**Hand-over: folding field glasses for the pocket**

The customer runs shops at theatres and racecourses. Visitors want low-power glasses that they can forget in a waistcoat pocket until the curtain rises. Volume is 500 pairs a year.

What we agreed:

- Folded, no more than 140 mm wide, 45 mm high and 14 mm thick. Mass 100 g at most.
- Upright image, enlarged at least 2.3 times. Each front lens at least 25 mm clear, for dim halls.
- Made for eyes 62 mm apart. One fixed spacing is accepted.
- Sharp from 3 m to the horizon, for users from -4 to +2 dioptres without spectacles. The two sides must agree within half a dioptre.
- It stays where it is set, in any attitude. Refocusing takes no more than 10 N of finger force, wherever the user pushes.
- Opened, it must survive 8 N across a front lens (a firm wipe) and a 15 N sideways push at the front, with the eyepiece end held, without bending.
- Used dry, indoors and in daylight, at 0 to 35 °C. It need not keep out rain.
- It should look and feel like a metal instrument.

The works cost should stay under £150 a pair, lenses included.

We are a small optician's workshop that works in brass. At this volume there is no money for dies or moulds, and a few bench hands do all the fitting, so special jigs must be few.

**Design reasoning**

**Fourteen millimetres, and a lens spacing four times that**

An upright image without prisms or relay lenses points to a Galilean pair: a convex front lens and a concave eye lens. Anything more between the lenses would also have to fold into 14 mm.

Magnification is the ratio of the focal lengths, and the spacing for a distant view is their difference. With a -35 mm eye lens, a +80 mm front lens gives 2.29 times, just short. A +100 mm lens gives 2.86 but needs a folded frame right at the 140 mm limit. I take +90 mm: 90 / 35 = 2.57 times, at 55 mm spacing.

At 3 m the front lens focuses 2.8 mm further back, and a +2 dioptre eye wants about 2.3 mm more. So I need 60 mm of spacing at one end and about 49 mm at the other, for a -4 dioptre eye.

Telescoping tubes are the obvious layout. To put 60 mm into 14 mm takes at least five stages a side, each stealing aperture. Brass tubes 33 mm across and 0.5 mm thick would weigh 2 x π x 33 x 0.5 x 62 x 0.0085 = 55 g before any overlap. I leave the tubes out. Two flat bridges carry the lenses, and four wire arms, hinged in pairs at two elbows, hold them apart. The wires weigh about 10 g together. The price is an open light path.

**Making a loose loop move straight**

Two bridges and four arms with six plain hinges have 3 x 5 - 2 x 6 = 3 freedoms, so the bridges could skew and the two eyes would focus differently. A second set of parallel arms would cure that, but doubles the wires, joints and soldering. Instead, each arm ends in a small pinion, and the two pinions at each bridge mesh. Neighbouring arms then swing equally and oppositely, and one freedom remains: straight along the line of sight.

The arms are 52 mm between pivots. They open to 32 degrees, where the pivot lines stand 2 x 52 x sin 32° = 55.1 mm apart. The lenses' positions in their cells add about 7 mm, giving 62 mm of optical spacing against the 60 needed. Folded, the width is 2 x (3.8 + 52 + 5.8) = 123 mm.

If both hinge blocks lay at one height they would meet nose to nose. Each reaches 5.2 mm ahead of its pivots, so the glasses would fold to about 24 mm. I put the eyepiece bar above the lens axes and the objective bar below them, and the blocks pass each other. The objective end is simply the eyepiece end turned over, so one block, one cover, one pinion and one bow serve both. That saves jigs, and it is where most of the cost aim is served.

A straight arm would cross the light path and strike the front lens in folding. Each wire therefore arches over its lens. The arch has an inside radius of 16.75 mm, nearly concentric with a cell end of 16.15 mm radius. The arches reach 19.6 mm above and below the axes.

**Wire, teeth and solder**

With the eyepiece end held, a 15 N side push at the front puts 15 x 55 = 830 N·mm on the two rear roots, about 415 each. In 2.5 mm wire that is 415 / 1.53 = 270 MPa; half-hard brass yields at roughly 400.

The pinions have 19 teeth of module 0.4 on 7.6 mm centres. The tooth load is 415 / 3.8 = 109 N, and 109 / (4 x 0.4 x 0.314) gives about 220 MPa. Phosphor bronze carries about twice that.

The wire runs into a reamed socket in the pinion at full section. Soft solder holds it there, because silver-soldering heat would soften both wire and teeth. At the elbow the wire only butts against an eye, so that joint needs silver solder and I accept a softened foot.

**Staying put without a lock**

A focus wheel adds parts and thickness. I use friction. Each pinion is clamped between the floor of its block and a cover by an M2 screw and a bought disc spring. The cover stands 0.1 mm clear of the block, so the screws set the friction and can take up wear.

Eight faces rub at about 3.15 mm radius. With the springs at their rated 84 N, the force along the line of sight at 27 degrees would be 8 x 84 x 3.15 x friction / 93 mm: 2.3 N at a coefficient of 0.10 and 3.9 N at 0.17. One elbow pushed sideways would then take up to 17 N, against the 10 N allowed. So the screws are set by spring balance to 1.8 N along the line of sight, which leaves 66 N on each spring at 0.10 and 39 N at 0.17. The model shows them at about 50 N.

At the elbows a shoulder rivet is flared tight into the lower eye, while the upper eye turns with 0.06 mm of end play. A plain rivet would pinch both eyes and add friction that nobody could adjust.

**Lenses**

All four are stock singlets. A stock achromat of the front lens's size is about 8.8 mm thick against 4.0. The folded front glass has only 2.2 mm of air before the eyepiece cell, so an achromat would have to stand out in front of its thin cell, and it costs more. Cells screw into the bridges, M20 x 0.5 and M33 x 0.5, and a burnished lip holds each glass.

**Cutting it all from stock**

Without dies, everything starts as sheet, bar, tube or wire. Bridges are laser-cut from 2.5 mm C260 sheet, then both lens threads are bored in one set-up, which fixes their spacing. Blocks are milled from C360; their pockets and posts are finished after silver-soldering, located from the lens bores. Covers are cut from 0.6 mm sheet. Screws and eyes are turned from C360. Rivets and cells are C260, because they must flare or burnish without cracking. Pinions are turned and hobbed, which calls for a standard module. Bows are bent from wire and coped at the foot.

**Putting it together**

1. Silver-solder blocks to bridges and eyes to bows, and finish the pockets.
2. Soft-solder the pinions in a jig that holds bore and tooth gap, then ream each eye from the same two.
3. Stack the arms in pairs and flare the rivets.
4. Lay the rear pinions on their posts at equal angles; add damping grease, covers, springs and screws. Repeat at the front with the bridges parallel.
5. Measure and pair the front lenses, burnish all lenses into their cells and screw the cells home, with shims where the pairing falls short.
6. With the arms at 27 degrees, set the pivot screws by spring balance to 1.8 N along the line of sight and seal them, then true the arms until the images merge.

**Check against the brief**

Two things hold up the release of the model that follows: the buyer's answer on finger force, and thicker wire for the 8 N wipe.

- Folded size: met. 123 x 39 x 12.4 mm, the thickness running from eyepiece rim to block nose.
- Mass: met, 85 g.
- Magnification and front lens: met, 2.57 times, counted as the trade does for a normal eye and a distant view, and 29 mm clear. A -4 dioptre eye gets only 90 x (1/35 - 0.004) = 2.2 times. Stronger lenses would lift that, but at the cost of agreement between the sides. Singlets are soft towards the edge of the field.
- Eye spacing: met, 62 mm.
- Focus range: met by calculation, with 2 mm to spare at the long end.
- Agreement of the sides: to be tested. I estimate that tooth play allows 0.4 mm between the two spacings, a third of a dioptre; for a +2 dioptre eye it is 1000 x 0.4 x (1/35 + 0.002)² = 0.37. The lenses' own spread comes on top: two front lenses 1% apart in focal length differ by 0.9 mm, or 0.7 dioptre. So they must be measured and paired, or their cells shimmed.
- Holding: met by calculation. With the pivots set as above it takes 1.8 N to move, against 0.83 N for the whole weight.
- Finger force: missed, by calculation, along nearly the whole of each wire. With the pivots set to 1.8 N along the line of sight, squeezing both elbows takes 4.0 N at the short-sighted setting. Pushing one elbow sideways, with the eyepiece end held, takes twice that, 2 x 1.8 x 93 / 42 = 8.0 N. A sideways push on the wire passes 10 N nearer to the pivot than 52 x 8.0 / 10 = 42 mm, and the wire ends at about 46 mm. Close to the root no setting will do, so I ask the buyer: may the 10 N count at rims and elbows only?
- 15 N sideways: met by calculation, on the figures above.
- 8 N across a lens: to be tested, and my thinnest margin. I estimate 108 MPa in the softened foot, about its first yield, and the soft solder at its short-time limit. That leaves nothing in hand, so thicker wire, with sockets to suit, must be worked out before release.
- Daylight use: to be tested. Side light can enter; blackened cells, grooves and a stop reduce it.
- 0 to 35 °C: to be tested. Cold grease may stiffen the pivots.
- Metal look and feel: met. Everything but the lenses is metal.
- Cost: not costed; parts, lenses and bench hours have yet to be priced against the £150. The repeated parts, stock lenses and absence of dies serve it.

Two trade-offs remain. The frame folds 0.9 degrees past centre, so it must be opened by the lens rims, and the bridges pressed home by hand when closing. And the pinions have only 0.015 mm of play on their posts, which means setting the cutter to a gauge.

design.py (build123d, millimetres) builds the pieces and their assembly, and ends with product, the parts list, where each made piece names the folder of its shop programs. Its other words: bodies: what moves as one, the first standing still; joins: how the copies of a body hold; joints: a tree, each at 0 in the pose drawn; flexible: thin and springy; stops: copies that meet at the end of a range; loops: pins that close a linkage; couples: gears, screws, belts and cables; order: each copy with the way it comes from, and how far; show: about six seconds of the product at work; set: formed after fitting; yearly: how many are made in a year; spec: the ratings, loads, sizes and flows of such a product.

FILE: design.py
"""Folding tubeless field glasses, 2.6 x 29: two lens bridges on four geared wire arms."""
from math import acos, atan, cos, degrees, pi, radians, sin, sqrt, tan

from build123d import *

LENS_X = 31

# Linkage; an arm's angle is taken from its bridge
ARM = 52
POSE = 27
FOLDED, OPEN = -0.9, 32  # the stops; folded just past centre, the objective rings lie on the rear bows

# Bridges; each bar lies off the lens axis, so that the two blocks pass each other in folding
PLATE = 2.5
SETBACK = 2.7  # from the pivots to the bridge's inner face
BAR_Z, BAR_H = 1.9, 5.4
EDGE_R = 0.5
HOUSING = 1.7  # depth to which the block is let into the bar
SOLDER_GAP = 0.05
PITCH = 0.5  # of the cell threads
OCULAR_RING, OCULAR_THREAD = 24, 20  # M20 x 0.5
OBJECTIVE_RING, OBJECTIVE_THREAD = 36.5, 33  # M33 x 0.5 thread
OCULAR_BLEND, OBJECTIVE_BLEND, INNER_BLEND = 8, 4, 2

# Pivot block and cover; pocket and posts are finished after soldering, from the lens bores
BLOCK_W, COVER_W = 17.4, 19.5
HEEL_W = BLOCK_W + 2 * SETBACK  # the sides blend into the bar
WAIST, WAVE_R, WAVE_ANGLE, CORNER_R = 4.5, 5, 22, 3.5
FLOOR = 1.5
POCKET_R = SETBACK + HOUSING  # the bar is the pocket's rear wall
COVER_T, COVER_HOLE, COVER_ROUND = 0.6, 2.2, 0.3
TAKE_UP = 0.1  # the cover lies on the pinions, so far clear of posts, walls and bar

# Root pinions, which swing neighbouring arms alike and keep the bridges parallel
MODULE, TEETH, PRESSURE_ANGLE = 0.4, 19, 20
BACKLASH = 0.008  # off each pinion
PINION_T, PINION_BORE = BAR_H + TAKE_UP - FLOOR, 3.2
DISH_D, DISH = 5, 0.1  # both faces are dished, so that they rub near the rim
PIVOT_X = MODULE * TEETH / 2
TIMING = 90 / TEETH  # a quarter pitch between teeth and arm lets like pinions mesh

# Pivots: each pinion turns on a tapped post of the block; its M2 screw sets the friction through a disc spring on the cover
POST_D, LEAD_D, LEAD = PINION_BORE - 0.015, 2.1, 0.5  # the lead-in clears the end of the screw's thread
SCREW_D, SCREW_PITCH, SCREW_L, THREAD_L, TIP_DOME = 2, 0.4, 7, 6.1, 0.4
HEAD_D, HEAD_EDGE, HEAD_H = 4.2, 0.4, 0.9
SLOT_W, SLOT = 0.5, 0.55
SLOT_ANGLES = (40, 100)  # the slots stand wherever the friction is right
WASHER_D, WASHER_BORE, WASHER_T, WASHER_FREE = 4.75, 2.36, 0.25, 0.38  # stock 3/16 inch Belleville washer
WASHER_H = WASHER_FREE - 0.05  # as set, with about 50 N; the exact height follows from the friction

# Elbows: a shoulder rivet is fast in the lower eye, and the upper eye turns under its head
EYE_D, EYE_T, EYE_ROUND = 11.6, 2, 1
EYE_BORE, FAST_BORE, FLARE = 8.5, 8, 0.4
JOURNAL_D, NECK_D, LAND = EYE_BORE - 0.03, FAST_BORE - 0.02, 0.1
END_PLAY = 0.06  # the eye's countersink is held to +-0.03 from its running face, the rivet's cone to +-0.02 from its shoulder
RIVET_BORE = 7.2
BREAK = 0.15  # on turned edges

# Bows
WIRE = 2.5
KNEE, KNEE_R, BOW_R = 6.7, 5, 18
RISE, FALL = 64, 72  # slopes in degrees at the knee and at the foot
SOCKET_D, BUTT = WIRE + 0.02, PINION_BORE / 2 + SOLDER_GAP  # the wire runs into its pinion at full section, up to the bore
FOOT_GAP = 0.3  # keeps the bow's foot off the other eye
PINION_Z = BAR_Z + FLOOR
WIRE_Z = PINION_Z + PINION_T / 2
COVER_Z = PINION_Z + PINION_T

# Lenses of crown glass, f -35 and f +90
OCULAR_LENS, OCULAR_EDGE, OCULAR_CURVE = 17, 2.9, 18.1
OBJECTIVE_LENS, OBJECTIVE_EDGE, OBJECTIVE_CURVE = 30, 1.5, 92.5
LENS_PLAY, LIP, LIP_OVER = 0.05, 0.4, 0.5
LIP_HEIGHT = 0.8  # before burnishing

# Cells; z runs outward from the face of the bridge
RELIEF_W, RELIEF = 1.1, 0.35
SPIGOT = PLATE + RELIEF  # its chamfer stands beyond the ring
DISC_D, DISC_BACK, DISC_FACE, DISC_RIM, RIM_W = 32, 0.8, 1.6, 2, 0.8
HUB_D, HOLLOW_D = 22, 16
STOP_D, STOP_T = 6, 0.6
GROOVES, GROOVE_R, GROOVE_PITCH, GROOVE = 11, 9.7, 0.45, 0.25  # 60 degree vees
FLANGE_D, FLANGE_T, APERTURE = 36, 1, 29
MOUTH = 1.5  # bevel in front of the objective
KNURLS, KNURL = 180, 0.15
OCULAR_SEAT = DISC_FACE - OCULAR_EDGE
OBJECTIVE_RIM = -SPIGOT

PIVOTS = [(PIVOT_X, 0), (-PIVOT_X, 0)]
LENSES = [(LENS_X, 0), (-LENS_X, 0)]
ON_BASE = (Align.CENTER, Align.MIN)


def bridge_outline(ring, blend):
    with BuildSketch() as outline:
        with Locations(LENSES):
            Circle(ring / 2)
        with Locations((0, BAR_Z)):
            Rectangle(2 * LENS_X, BAR_H, align=ON_BASE)
        for height, radius in ((BAR_Z + BAR_H, blend), (BAR_Z, INNER_BLEND)):
            fillet([v for v in outline.vertices() if abs(v.Y - height) < 0.001], radius)
    return outline.face()


def bridge(ring, blend, thread):
    outline = bridge_outline(ring, blend)
    with BuildPart() as plate:
        extrude(outline, amount=PLATE, dir=(0, 0, 1))
        fillet(plate.edges().filter_by(Axis.Z, reverse=True), EDGE_R)
        with Locations(LENSES):
            Hole(thread / 2)
        with BuildSketch():  # housing for the pivot block
            Rectangle(HEEL_W + 2 * SOLDER_GAP, ring)
        extrude(amount=HOUSING, mode=Mode.SUBTRACT)
    return plate.part


def make_eyepiece_bridge():
    return bridge(OCULAR_RING, OCULAR_BLEND, OCULAR_THREAD)


def make_objective_bridge():
    return bridge(OBJECTIVE_RING, OBJECTIVE_BLEND, OBJECTIVE_THREAD)


def wavy_outline(width, heel):
    """The plan of block and cover, which spread to width and reach over the bar by heel."""
    with BuildSketch() as outline:
        with BuildLine():
            dip = JernArc((0, WAIST), (1, 0), WAVE_R, WAVE_ANGLE)
            crest = JernArc(dip @ 1, dip % 1, WAVE_R, -WAVE_ANGLE)
            front = Line(crest @ 1, (BLOCK_W / 2 - CORNER_R, (crest @ 1).Y))
            corner = JernArc(front @ 1, (1, 0), CORNER_R, -90)
            side = Line(corner @ 1, (BLOCK_W / 2, 0))
            flare = TangentArc(side @ 1, (width / 2, -SETBACK), tangent=(0, -1))
            Polyline(flare @ 1, (width / 2, -SETBACK - heel), (0, -SETBACK - heel))
            mirror(about=Plane.YZ)
        make_face()
    return outline.face()


def pocket_outline():
    """Room for two pinions, and a window for each arm whose flanks are its stops."""
    with BuildSketch() as pocket:
        with Locations(PIVOTS[0]):
            Circle(POCKET_R)
            shut = [Vector(s, -WIRE / 2).rotate(Axis.Z, FOLDED) for s in (0, HEEL_W / 2)]
            wide = [Vector(s, WIRE / 2).rotate(Axis.Z, OPEN) for s in (HEEL_W / 2, 0)]
            Polygon(*shut, *wide, align=None)
        Rectangle(PIVOT_X + POCKET_R, POCKET_R, align=(Align.MIN, Align.MAX))
        mirror(about=Plane.YZ)
    return pocket.face()


def make_pivot_block():
    outline, pocket = wavy_outline(HEEL_W, HOUSING), pocket_outline()
    with BuildPart() as block:
        extrude(outline, amount=BAR_H, dir=(0, 0, 1))
        fillet(block.edges().group_by(Axis.Z)[0].filter_by_position(Axis.Y, -SETBACK, BLOCK_W), EDGE_R)
        extrude(Pos(Z=FLOOR) * pocket, amount=BAR_H, dir=(0, 0, 1), mode=Mode.SUBTRACT)
        with BuildSketch(), Locations(PIVOTS):
            Circle(POST_D / 2)
        extrude(amount=BAR_H)
        with Locations(Pos(Z=BAR_H)), Locations(PIVOTS):
            CounterBoreHole(SCREW_D / 2, LEAD_D / 2, LEAD)
    return block.part


def make_cover():
    outline = wavy_outline(COVER_W, PLATE)
    with BuildPart() as cover:
        extrude(outline, amount=COVER_T, dir=(0, 0, 1))
        fillet(cover.edges().group_by(Axis.Z)[-1], COVER_ROUND)
        with Locations(PIVOTS):
            Hole(COVER_HOLE / 2)
    return cover.part


def make_pivot_screw():
    with BuildPart() as screw:
        with BuildSketch(Plane.XZ):
            with BuildLine():
                dome = TangentArc((0, HEAD_H), (HEAD_D / 2, HEAD_EDGE), tangent=(1, 0))
                end = TangentArc((0, -SCREW_L), (SCREW_D / 2, TIP_DOME - SCREW_L), tangent=(1, 0))
                Polyline(dome @ 1, (HEAD_D / 2, 0), (SCREW_D / 2, 0), end @ 1)
                Line(end @ 0, dome @ 0)
            make_face()
        revolve(axis=Axis.Z)
        with Locations((0, 0, HEAD_H)):
            Box(2 * HEAD_D, SLOT_W, 2 * SLOT, mode=Mode.SUBTRACT)
    return screw.part


def flank_point(radius, side):
    """A point on the involute flank of the tooth that lies along +x."""
    pressure = radians(PRESSURE_ANGLE)
    roll = acos(min(PIVOT_X * cos(pressure) / radius, 1))
    half = (pi * MODULE / 2 - BACKLASH) / (2 * PIVOT_X) + tan(pressure) - pressure - tan(roll) + roll
    return radius * cos(half), side * radius * sin(half)


def make_root_pinion():
    root, base, tip = PIVOT_X - 1.25 * MODULE, PIVOT_X * cos(radians(PRESSURE_ANGLE)), PIVOT_X + MODULE
    with BuildSketch() as tooth:
        with BuildLine():
            for side in (1, -1):
                Line((0, 0), flank_point(base, side))
                ThreePointArc([flank_point(radius, side) for radius in (base, PIVOT_X, tip)])
            Line(flank_point(tip, 1), flank_point(tip, -1))
        make_face()
    with BuildPart() as pinion:
        with BuildSketch():
            Circle(root)
            with PolarLocations(0, TEETH):
                add(tooth.sketch)
        extrude(amount=PINION_T)
        with BuildSketch(Plane.XY, Plane.XY.offset(PINION_T)):
            Circle(DISH_D / 2)
        extrude(amount=DISH, both=True, mode=Mode.SUBTRACT)
        with Locations(Location((0, 0, DISH), (180, 0, 0))):  # with a lead-in for the post
            CounterSinkHole(PINION_BORE / 2, PINION_BORE / 2 + BREAK, counter_sink_angle=90)
        with BuildSketch(Plane.YZ.rotated((0, 0, TIMING))), Locations((0, PINION_T / 2)):  # socket for the bow
            Circle(SOCKET_D / 2)
        extrude(amount=tip, mode=Mode.SUBTRACT)
    return pinion.part


def bow_path():
    """The wire's centre line, from the root over the lens and down to the eye."""
    with BuildLine() as path:
        stub = Line((BUTT, WIRE_Z), (KNEE, WIRE_Z))
        knee = JernArc(stub @ 1, stub % 1, KNEE_R, RISE)
        arch = JernArc(knee @ 1, knee % 1, BOW_R, -RISE - FALL)
        PolarLine(arch @ 1, (arch @ 1).Y / sin(radians(FALL)), -FALL)
    return path.wire()


def make_bow():
    path = Plane.XZ * bow_path()
    with BuildPart() as bow:
        with BuildSketch(Plane.YZ.offset(BUTT)), Locations(Location((0, WIRE_Z), 45)):
            Circle(WIRE / 2)
        sweep(path=path)
        with BuildSketch(Plane.XZ), Locations((ARM - EYE_D / 2, 0)):  # the foot is coped to sit on the eye's rim
            RectangleRounded(EYE_D / 3, 2 * EYE_T, EYE_ROUND, align=(Align.MIN, Align.CENTER))
        revolve(axis=Axis((ARM, 0, 0), (0, 0, 1)), mode=Mode.SUBTRACT)
        split(bisect_by=Plane.XY.offset(FOOT_GAP))
    return bow.part


def eye(bore):
    with BuildPart() as ring:
        with BuildSketch():
            Circle(EYE_D / 2)
        extrude(amount=EYE_T)
        fillet(ring.edges().sort_by(Axis.Z)[-1], EYE_ROUND)
        chamfer(ring.edges().sort_by(Axis.Z)[0], BREAK)
        with Locations((0, 0, EYE_T)):
            CounterSinkHole(bore / 2, bore / 2 + FLARE, counter_sink_angle=90)
    return ring.part


def make_elbow_eye():
    return eye(EYE_BORE)


def make_fast_eye():
    return eye(FAST_BORE)


def rivet_head():
    """The outline from the rivet's shoulder over its countersunk head into the bore."""
    bore, journal = RIVET_BORE / 2, JOURNAL_D / 2
    head = EYE_BORE / 2 + FLARE - END_PLAY - LAND
    return [(NECK_D / 2, 0), (journal, 0), (journal, EYE_T - LAND - head + journal), (head, EYE_T - LAND), (head, EYE_T),
            (bore + FLARE, EYE_T), (bore, EYE_T - FLARE)]


def make_hollow_rivet():
    bore, neck, mouth = RIVET_BORE / 2, NECK_D / 2, FAST_BORE / 2 + FLARE
    spread = mouth - neck
    with BuildPart() as rivet:
        with BuildSketch(Plane.XZ):
            Polygon(*rivet_head(), (bore, spread - EYE_T), (bore + spread, -EYE_T), (mouth, -EYE_T), (neck, spread - EYE_T), align=None)
        revolve(axis=Axis.Z)
    return rivet.part


def sag(curve, radius):
    return curve - sqrt(curve**2 - radius**2)


def lip_section(lens, rim, way, slope=0):
    """The lip as burnished over a lens whose rim lies at z = rim; way is the side of the glass that it covers."""
    inner, wall = lens / 2 - LIP_OVER, lens / 2 + LENS_PLAY + LIP
    with BuildSketch() as lip:
        with BuildLine():
            under = Polyline((wall, rim), (lens / 2, rim), (inner, rim + way * slope), (inner, rim + way * LIP), (wall - LIP, rim + way * LIP))
            TangentArc(under @ 1, under @ 0, tangent=(1, 0))
        make_face()
    return lip.sketch


def knurl(diameter):
    """The furrows of a straight knurl."""
    with BuildSketch() as furrows:
        with PolarLocations(diameter / 2, KNURLS, start_angle=180 / KNURLS):
            RegularPolygon(KNURL, 4)
    return furrows.sketch


def make_eyepiece_cell():
    bore, thread, rim = OCULAR_LENS / 2 + LENS_PLAY, OCULAR_THREAD / 2, DISC_D / 2
    lip, furrows = lip_section(OCULAR_LENS, DISC_FACE, 1), knurl(DISC_D)
    with BuildPart() as cell:
        with BuildSketch(Plane.XZ) as section:
            Polygon((HOLLOW_D / 2, -SPIGOT), (thread - RELIEF, -SPIGOT), (thread, -PLATE), (thread, -RELIEF_W),
                    (thread - RELIEF, -RELIEF_W), (thread - RELIEF, 0), (HUB_D / 2, 0), (HUB_D / 2, DISC_BACK),
                    (rim, DISC_BACK), (rim, DISC_RIM), (rim - RIM_W, DISC_RIM), (rim - RIM_W, DISC_FACE),
                    (bore, DISC_FACE), (bore, OCULAR_SEAT), (STOP_D / 2, OCULAR_SEAT), (STOP_D / 2, OCULAR_SEAT - STOP_T),
                    (HOLLOW_D / 2, OCULAR_SEAT - STOP_T), align=None)
            chamfer(section.vertices().group_by(Axis.X)[-1], BREAK)
            with Locations([(GROOVE_R + i * GROOVE_PITCH, DISC_FACE) for i in range(GROOVES)]):
                RegularPolygon(GROOVE, 3, rotation=-90, mode=Mode.SUBTRACT)
            add(lip)
        revolve(axis=Axis.Z)
        extrude(furrows, amount=DISC_RIM, mode=Mode.SUBTRACT)
    return cell.part


def objective_ledge():
    """Height of the ledge whose inner edge the objective's curved face rests on."""
    return OBJECTIVE_RIM + OBJECTIVE_EDGE + sag(OBJECTIVE_CURVE, OBJECTIVE_LENS / 2) - sag(OBJECTIVE_CURVE, APERTURE / 2)


def make_objective_cell():
    bore, thread, rim = OBJECTIVE_LENS / 2 + LENS_PLAY, OBJECTIVE_THREAD / 2, FLANGE_D / 2
    slope = sag(OBJECTIVE_CURVE, OBJECTIVE_LENS / 2) - sag(OBJECTIVE_CURVE, OBJECTIVE_LENS / 2 - LIP_OVER)
    lip, furrows = lip_section(OBJECTIVE_LENS, OBJECTIVE_RIM, -1, slope), knurl(FLANGE_D)
    with BuildPart() as cell:
        with BuildSketch(Plane.XZ) as section:
            Polygon((bore, OBJECTIVE_RIM), (thread - RELIEF, -SPIGOT), (thread, -PLATE), (thread, -RELIEF_W),
                    (thread - RELIEF, -RELIEF_W), (thread - RELIEF, 0), (rim, 0), (rim, FLANGE_T), (APERTURE / 2 + MOUTH, FLANGE_T),
                    (APERTURE / 2, FLANGE_T - MOUTH), (APERTURE / 2, objective_ledge()), (bore, objective_ledge()), align=None)
            chamfer(section.vertices().group_by(Axis.X)[-1], BREAK)
            add(lip)
        revolve(axis=Axis.Z)
        extrude(furrows, amount=FLANGE_T, mode=Mode.SUBTRACT)
    return cell.part


def make_eye_lens():
    rim, hollow = OCULAR_LENS / 2, OCULAR_LENS / 2 - LIP_OVER
    with BuildPart() as lens:
        with BuildSketch(Plane.XZ):
            with BuildLine():
                face = TangentArc((0, OCULAR_EDGE - sag(OCULAR_CURVE, hollow)), (hollow, OCULAR_EDGE), tangent=(1, 0))
                Polyline(face @ 1, (rim, OCULAR_EDGE), (rim, 0), (0, 0), face @ 0)
            make_face()
        revolve(axis=Axis.Z)
    return lens.part


def make_objective_lens():
    rim = OBJECTIVE_LENS / 2
    bulge = sag(OBJECTIVE_CURVE, rim)
    with BuildPart() as lens:
        with BuildSketch(Plane.XZ):
            with BuildLine():
                front = TangentArc((0, OBJECTIVE_EDGE + bulge), (rim, OBJECTIVE_EDGE), tangent=(1, 0))
                back = TangentArc((0, -bulge), (rim, 0), tangent=(1, 0))
                Line(front @ 1, back @ 1)
                Line(front @ 0, back @ 0)
            make_face()
        revolve(axis=Axis.Z)
    return lens.part


def make_spring_washer():
    with BuildPart() as washer:
        with BuildSketch(Plane.XZ):
            Polygon((WASHER_D / 2, 0), (WASHER_D / 2, WASHER_T), (WASHER_BORE / 2, WASHER_H), (WASHER_BORE / 2, WASHER_H - WASHER_T), align=None)
        revolve(axis=Axis.Z)
    return washer.part


SPAN = 2 * ARM * sin(radians(POSE))
crown_s = KNEE + (KNEE_R + BOW_R) * sin(radians(RISE))
crown_z = WIRE_Z + (KNEE_R + BOW_R) * (1 - cos(radians(RISE))) + WIRE / 2
rim_y = SETBACK + PLATE + DISC_RIM - BREAK
tilt = degrees(atan((crown_z - DISC_D / 2) / (rim_y + SPAN - crown_s * sin(radians(POSE)))))

near = Rot(X=tilt) * Pos(0, rim_y, DISC_D / 2)  # between the eyepiece pivots, at the height of the lens axes
far = near * Pos(Y=SPAN) * Rot(X=180)  # the objective end is the eyepiece end turned over
ends = [near, far]
arms = [end * Pos(pivot) * Rot(Z=angle) for end in ends for pivot, angle in zip(PIVOTS, (POSE, 180 - POSE))]
elbows = [arm * Pos(X=ARM) for arm in arms]
bridges = [end * Pos(Y=-SETBACK) * Rot(X=90) for end in ends]
oculars, objectives = ([place * Pos(x, y, PLATE) for x, y in LENSES] for place in bridges)
screws = [end * Pos(x, y, COVER_Z + COVER_T + WASHER_H) * Rot(Z=angle) for end in ends for (x, y), angle in zip(PIVOTS, SLOT_ANGLES)]

if __name__ == "__main__":
    block, cover = make_pivot_block(), make_cover()
    screw, washer = make_pivot_screw(), make_spring_washer()
    pinion, bow = make_root_pinion(), make_bow()
    elbow_eye, fast_eye, rivet = make_elbow_eye(), make_fast_eye(), make_hollow_rivet()
    eyepiece_cell, eye_lens = make_eyepiece_cell(), make_eye_lens()
    objective_cell, objective_lens = make_objective_cell(), make_objective_lens()
    assembly = Compound(children=[
        bridges[0] * make_eyepiece_bridge(),  # Eyepiece bridge-1
        bridges[1] * make_objective_bridge(),  # Objective bridge-1
        *[end * Pos(Z=BAR_Z) * block for end in ends],  # Pivot block
        *[end * Pos(Z=COVER_Z) * cover for end in ends],  # Cover
        *[place * screw for place in screws],  # Pivot screw
        *[place * Pos(Z=-WASHER_H) * washer for place in screws],  # Spring washer
        *[arm * Pos(Z=PINION_Z) * Rot(Z=-TIMING) * pinion for arm in arms],  # Root pinion
        *[arm * bow for arm in arms],  # Bow
        *[elbow * elbow_eye for elbow in elbows[:2]],  # Elbow eye
        *[elbow * fast_eye for elbow in elbows[2:]],  # Fast eye
        *[elbow * rivet for elbow in elbows[:2]],  # Hollow rivet
        *[place * eyepiece_cell for place in oculars],  # Eyepiece cell
        *[place * Pos(Z=OCULAR_SEAT) * eye_lens for place in oculars],  # Eye lens
        *[place * objective_cell for place in objectives],  # Objective cell
        *[place * Pos(Z=OBJECTIVE_RIM) * objective_lens for place in objectives],  # Objective lens
    ])

up, ahead = near.z_axis.direction, near.y_axis.direction


def threads(male, d, pitch, start, end, places=((0, 0),)):
    return [{"male": male, "d": d, "pitch": pitch, "from": [x, y, start], "to": [x, y, end]} for x, y in places]


def put(way, *copies, travel=15):
    return {"put": list(copies), "from": way, "travel": travel}


def group(name, first, *steps):
    return {"group": name, "steps": [{"put": [first]}, *steps]}


def hinge(name, on, moves, place, **more):
    return {"name": name, "type": "hinge", "on": on, "moves": moves, "at": place.position, "axis": up, "lifted": True, **more}


def arm_copies(n):
    return [f"Root pinion-{n}", f"Bow-{n}", eyes[n]]


eyes = {1: "Elbow eye-1", 2: "Elbow eye-2", 3: "Fast eye-1", 4: "Fast eye-2"}
roots = [arm * Pos(Z=WIRE_Z) for arm in arms]
fold, reach = FOLDED - POSE, OPEN - POSE

product = {
    "name": "Folding field glasses",
    "yearly": 500,

    "pieces": {
        "Eyepiece bridge": {"folder": "eyepiece_bridge", "material": "brass C260", "finish": "brass",
                            "threads": threads(False, OCULAR_THREAD, PITCH, 0, PLATE, LENSES)},
        "Objective bridge": {"folder": "objective_bridge", "material": "brass C260", "finish": "brass",
                             "threads": threads(False, OBJECTIVE_THREAD, PITCH, 0, PLATE, LENSES)},
        "Pivot block": {"folder": "pivot_block", "material": "brass C360", "finish": "brass",
                        "threads": threads(False, SCREW_D, SCREW_PITCH, 0, BAR_H - LEAD, PIVOTS)},
        "Cover": {"folder": "cover", "material": "brass C260", "finish": "#4d3d30 patinated brass"},
        "Pivot screw": {"folder": "pivot_screw", "material": "brass C360", "finish": "brass",
                        "threads": threads(True, SCREW_D, SCREW_PITCH, THREAD_L - SCREW_L, -SCREW_L)},
        "Root pinion": {"folder": "root_pinion", "material": "phosphor bronze", "finish": "bronze"},
        "Bow": {"folder": "bow", "material": "brass C260", "finish": "brass"},  # the wire is drawn half-hard
        "Elbow eye": {"folder": "elbow_eye", "material": "brass C360", "finish": "brass"},
        "Fast eye": {"folder": "fast_eye", "material": "brass C360", "finish": "brass"},
        "Hollow rivet": {"folder": "hollow_rivet", "material": "brass C260", "finish": "brass", "set": True},
        "Eyepiece cell": {"folder": "eyepiece_cell", "material": "brass C260", "finish": "blackened brass", "set": True,
                          "threads": threads(True, OCULAR_THREAD, PITCH, -RELIEF_W, -PLATE)},
        "Objective cell": {"folder": "objective_cell", "material": "brass C260", "finish": "blackened brass", "set": True,
                           "threads": threads(True, OBJECTIVE_THREAD, PITCH, -RELIEF_W, -PLATE)},
        "Eye lens": {"bought": "singlet lens 17 mm, plano-concave, f -35 mm, glass", "material": "glass", "finish": "clear glass", "grams": 1.2},
        "Objective lens": {"bought": "singlet lens 30 mm, biconvex, f 90 mm, glass", "material": "glass", "finish": "clear glass", "grams": 4.8},
        "Spring washer": {"bought": "disc spring 4.75 x 2.36 x 0.25, free height 0.38, 84 N at 0.29", "material": "stainless spring steel 17-7PH",
                          "finish": "stainless steel", "grams": 0.03, "flexible": True},
    },

    "bodies": {
        "eyepieces": ["Eyepiece bridge-1"],
        "right rear arm": arm_copies(1),
        "left rear arm": arm_copies(2),
        "right front arm": [*arm_copies(3), "Hollow rivet-1"],
        "left front arm": [*arm_copies(4), "Hollow rivet-2"],
        "objectives": ["Objective bridge-1", "Pivot block-2", "Cover-2", "Pivot screw-3", "Pivot screw-4", "Spring washer-3", "Spring washer-4",
                       "Objective cell-1", "Objective cell-2", "Objective lens-1", "Objective lens-2"],
    },
    "joins": [
        ["Pivot block-1", "Eyepiece bridge-1", "solder"],  # silver solder, with block and bar jigged flush on the floor's side
        ["Pivot block-2", "Objective bridge-1", "solder"],
        *[[f"Bow-{n}", eyes[n], "solder"] for n in eyes],  # silver solder, with the arch in a chill
        # Soft solder keeps wire and teeth hard, and the socket bears the bending. A jig holds the pinion by its bore and
        # a tooth gap; the eye is then reamed from the same two, which fixes the arm's timing, length and parallel axes.
        *[[f"Bow-{n}", f"Root pinion-{n}", "solder"] for n in eyes],
        *[[f"Hollow rivet-{n}", f"Fast eye-{n}", "stake"] for n in (1, 2)],  # flared until the eye is tight on the shoulder
        *[[f"Eyepiece cell-{n}", f"Eye lens-{n}", "crimp"] for n in (1, 2)],  # a lip burnished over the rim
        *[[f"Objective cell-{n}", f"Objective lens-{n}", "crimp"] for n in (1, 2)],  # likewise
    ],
    "joints": [  # each pinion rubs between floor and cover, in damping grease; the screws are set by spring balance to 1.8 N along the line of sight, and sealed
        hinge("fold", "eyepieces", "right rear arm", roots[0], range=[fold, reach], holds_by=["Cover-1", "Root pinion-1"]),
        hinge("left rear pivot", "eyepieces", "left rear arm", roots[1], range=[-reach, -fold], holds_by=["Cover-1", "Root pinion-2"]),
        hinge("right elbow", "right rear arm", "right front arm", elbows[0], range=[-2 * reach, -2 * fold]),
        hinge("right front pivot", "right front arm", "objectives", roots[2], range=[fold, reach], holds_by=["Cover-2", "Root pinion-3"]),
        hinge("left front pivot", "objectives", "left front arm", roots[3], range=[fold, reach], holds_by=["Cover-2", "Root pinion-4"]),
    ],
    # Within a degree of centre the elbows can also swing with the bridges still; a hand presses the bridges home
    "loops": [{"between": ["left front arm", "left rear arm"], "at": elbows[1].position, "axis": up}],
    "couples": [
        {"follows": "left rear pivot", "drive": "fold", "ratio": -1, "between": ["Root pinion-2", "Root pinion-1"]},
        {"follows": "left front pivot", "drive": "right front pivot", "ratio": 1, "between": ["Root pinion-4", "Root pinion-3"]},
    ],
    # All four wires meet their blocks at once; when shut, the objective rings back up the rear bows as well
    "stops": [{"joint": "fold", "at": angle, "between": ["Bow-1", "Pivot block-1"]} for angle in (fold, reach)],
    "order": [
        *[group(f"arm {n}", f"Bow-{n}", put(arm.x_axis.direction, eyes[n]), put(-arm.x_axis.direction, f"Root pinion-{n}"))
          for n, arm in enumerate(arms, 1)],
        group("rear bridge", "Eyepiece bridge-1", put(ahead, "Pivot block-1")),
        group("front bridge", "Objective bridge-1", put(-ahead, "Pivot block-2")),
        *[group(f"side {n}", f"@arm {n + 2}", put(up, f"@arm {n}", travel=30), put(up, f"Hollow rivet-{n}", travel=30)) for n in (1, 2)],
        *[group(f"eyepiece {n}", f"Eyepiece cell-{n}", put(-ahead, f"Eye lens-{n}")) for n in (1, 2)],
        *[group(f"objective {n}", f"Objective cell-{n}", put(-ahead, f"Objective lens-{n}")) for n in (1, 2)],
        {"put": ["@rear bridge"]},
        put(up, "@side 1", travel=40),
        put(up, "@side 2", travel=40),
        put(up, "Cover-1"),
        put(up, "Spring washer-1", "Spring washer-2"),
        put(up, "Pivot screw-1", "Pivot screw-2"),
        put(up, "@front bridge", travel=40),
        put(-up, "Cover-2"),
        put(-up, "Spring washer-3", "Spring washer-4"),
        put(-up, "Pivot screw-3", "Pivot screw-4"),
        *[put(-ahead, f"@eyepiece {n}") for n in (1, 2)],
        *[put(ahead, f"@objective {n}") for n in (1, 2)],
    ],
    "show": [
        {"move": {"fold": fold}, "seconds": 2},
        {"move": {"fold": reach}, "seconds": 2.4},
        {"move": {"fold": -3}, "seconds": 1},
        {"move": {"fold": 0}, "seconds": 0.6},
    ],
    "spec": {"size": [112, None, None], "grams": 85,
             "loads": [{"on": "Objective bridge-1", "newtons": 8, "way": -up, "at": objectives[0].position},  # a lens is wiped
                       {"on": "Pivot block-2", "newtons": 15, "way": [1, 0, 0]}]},  # the open frame is pushed sideways
}
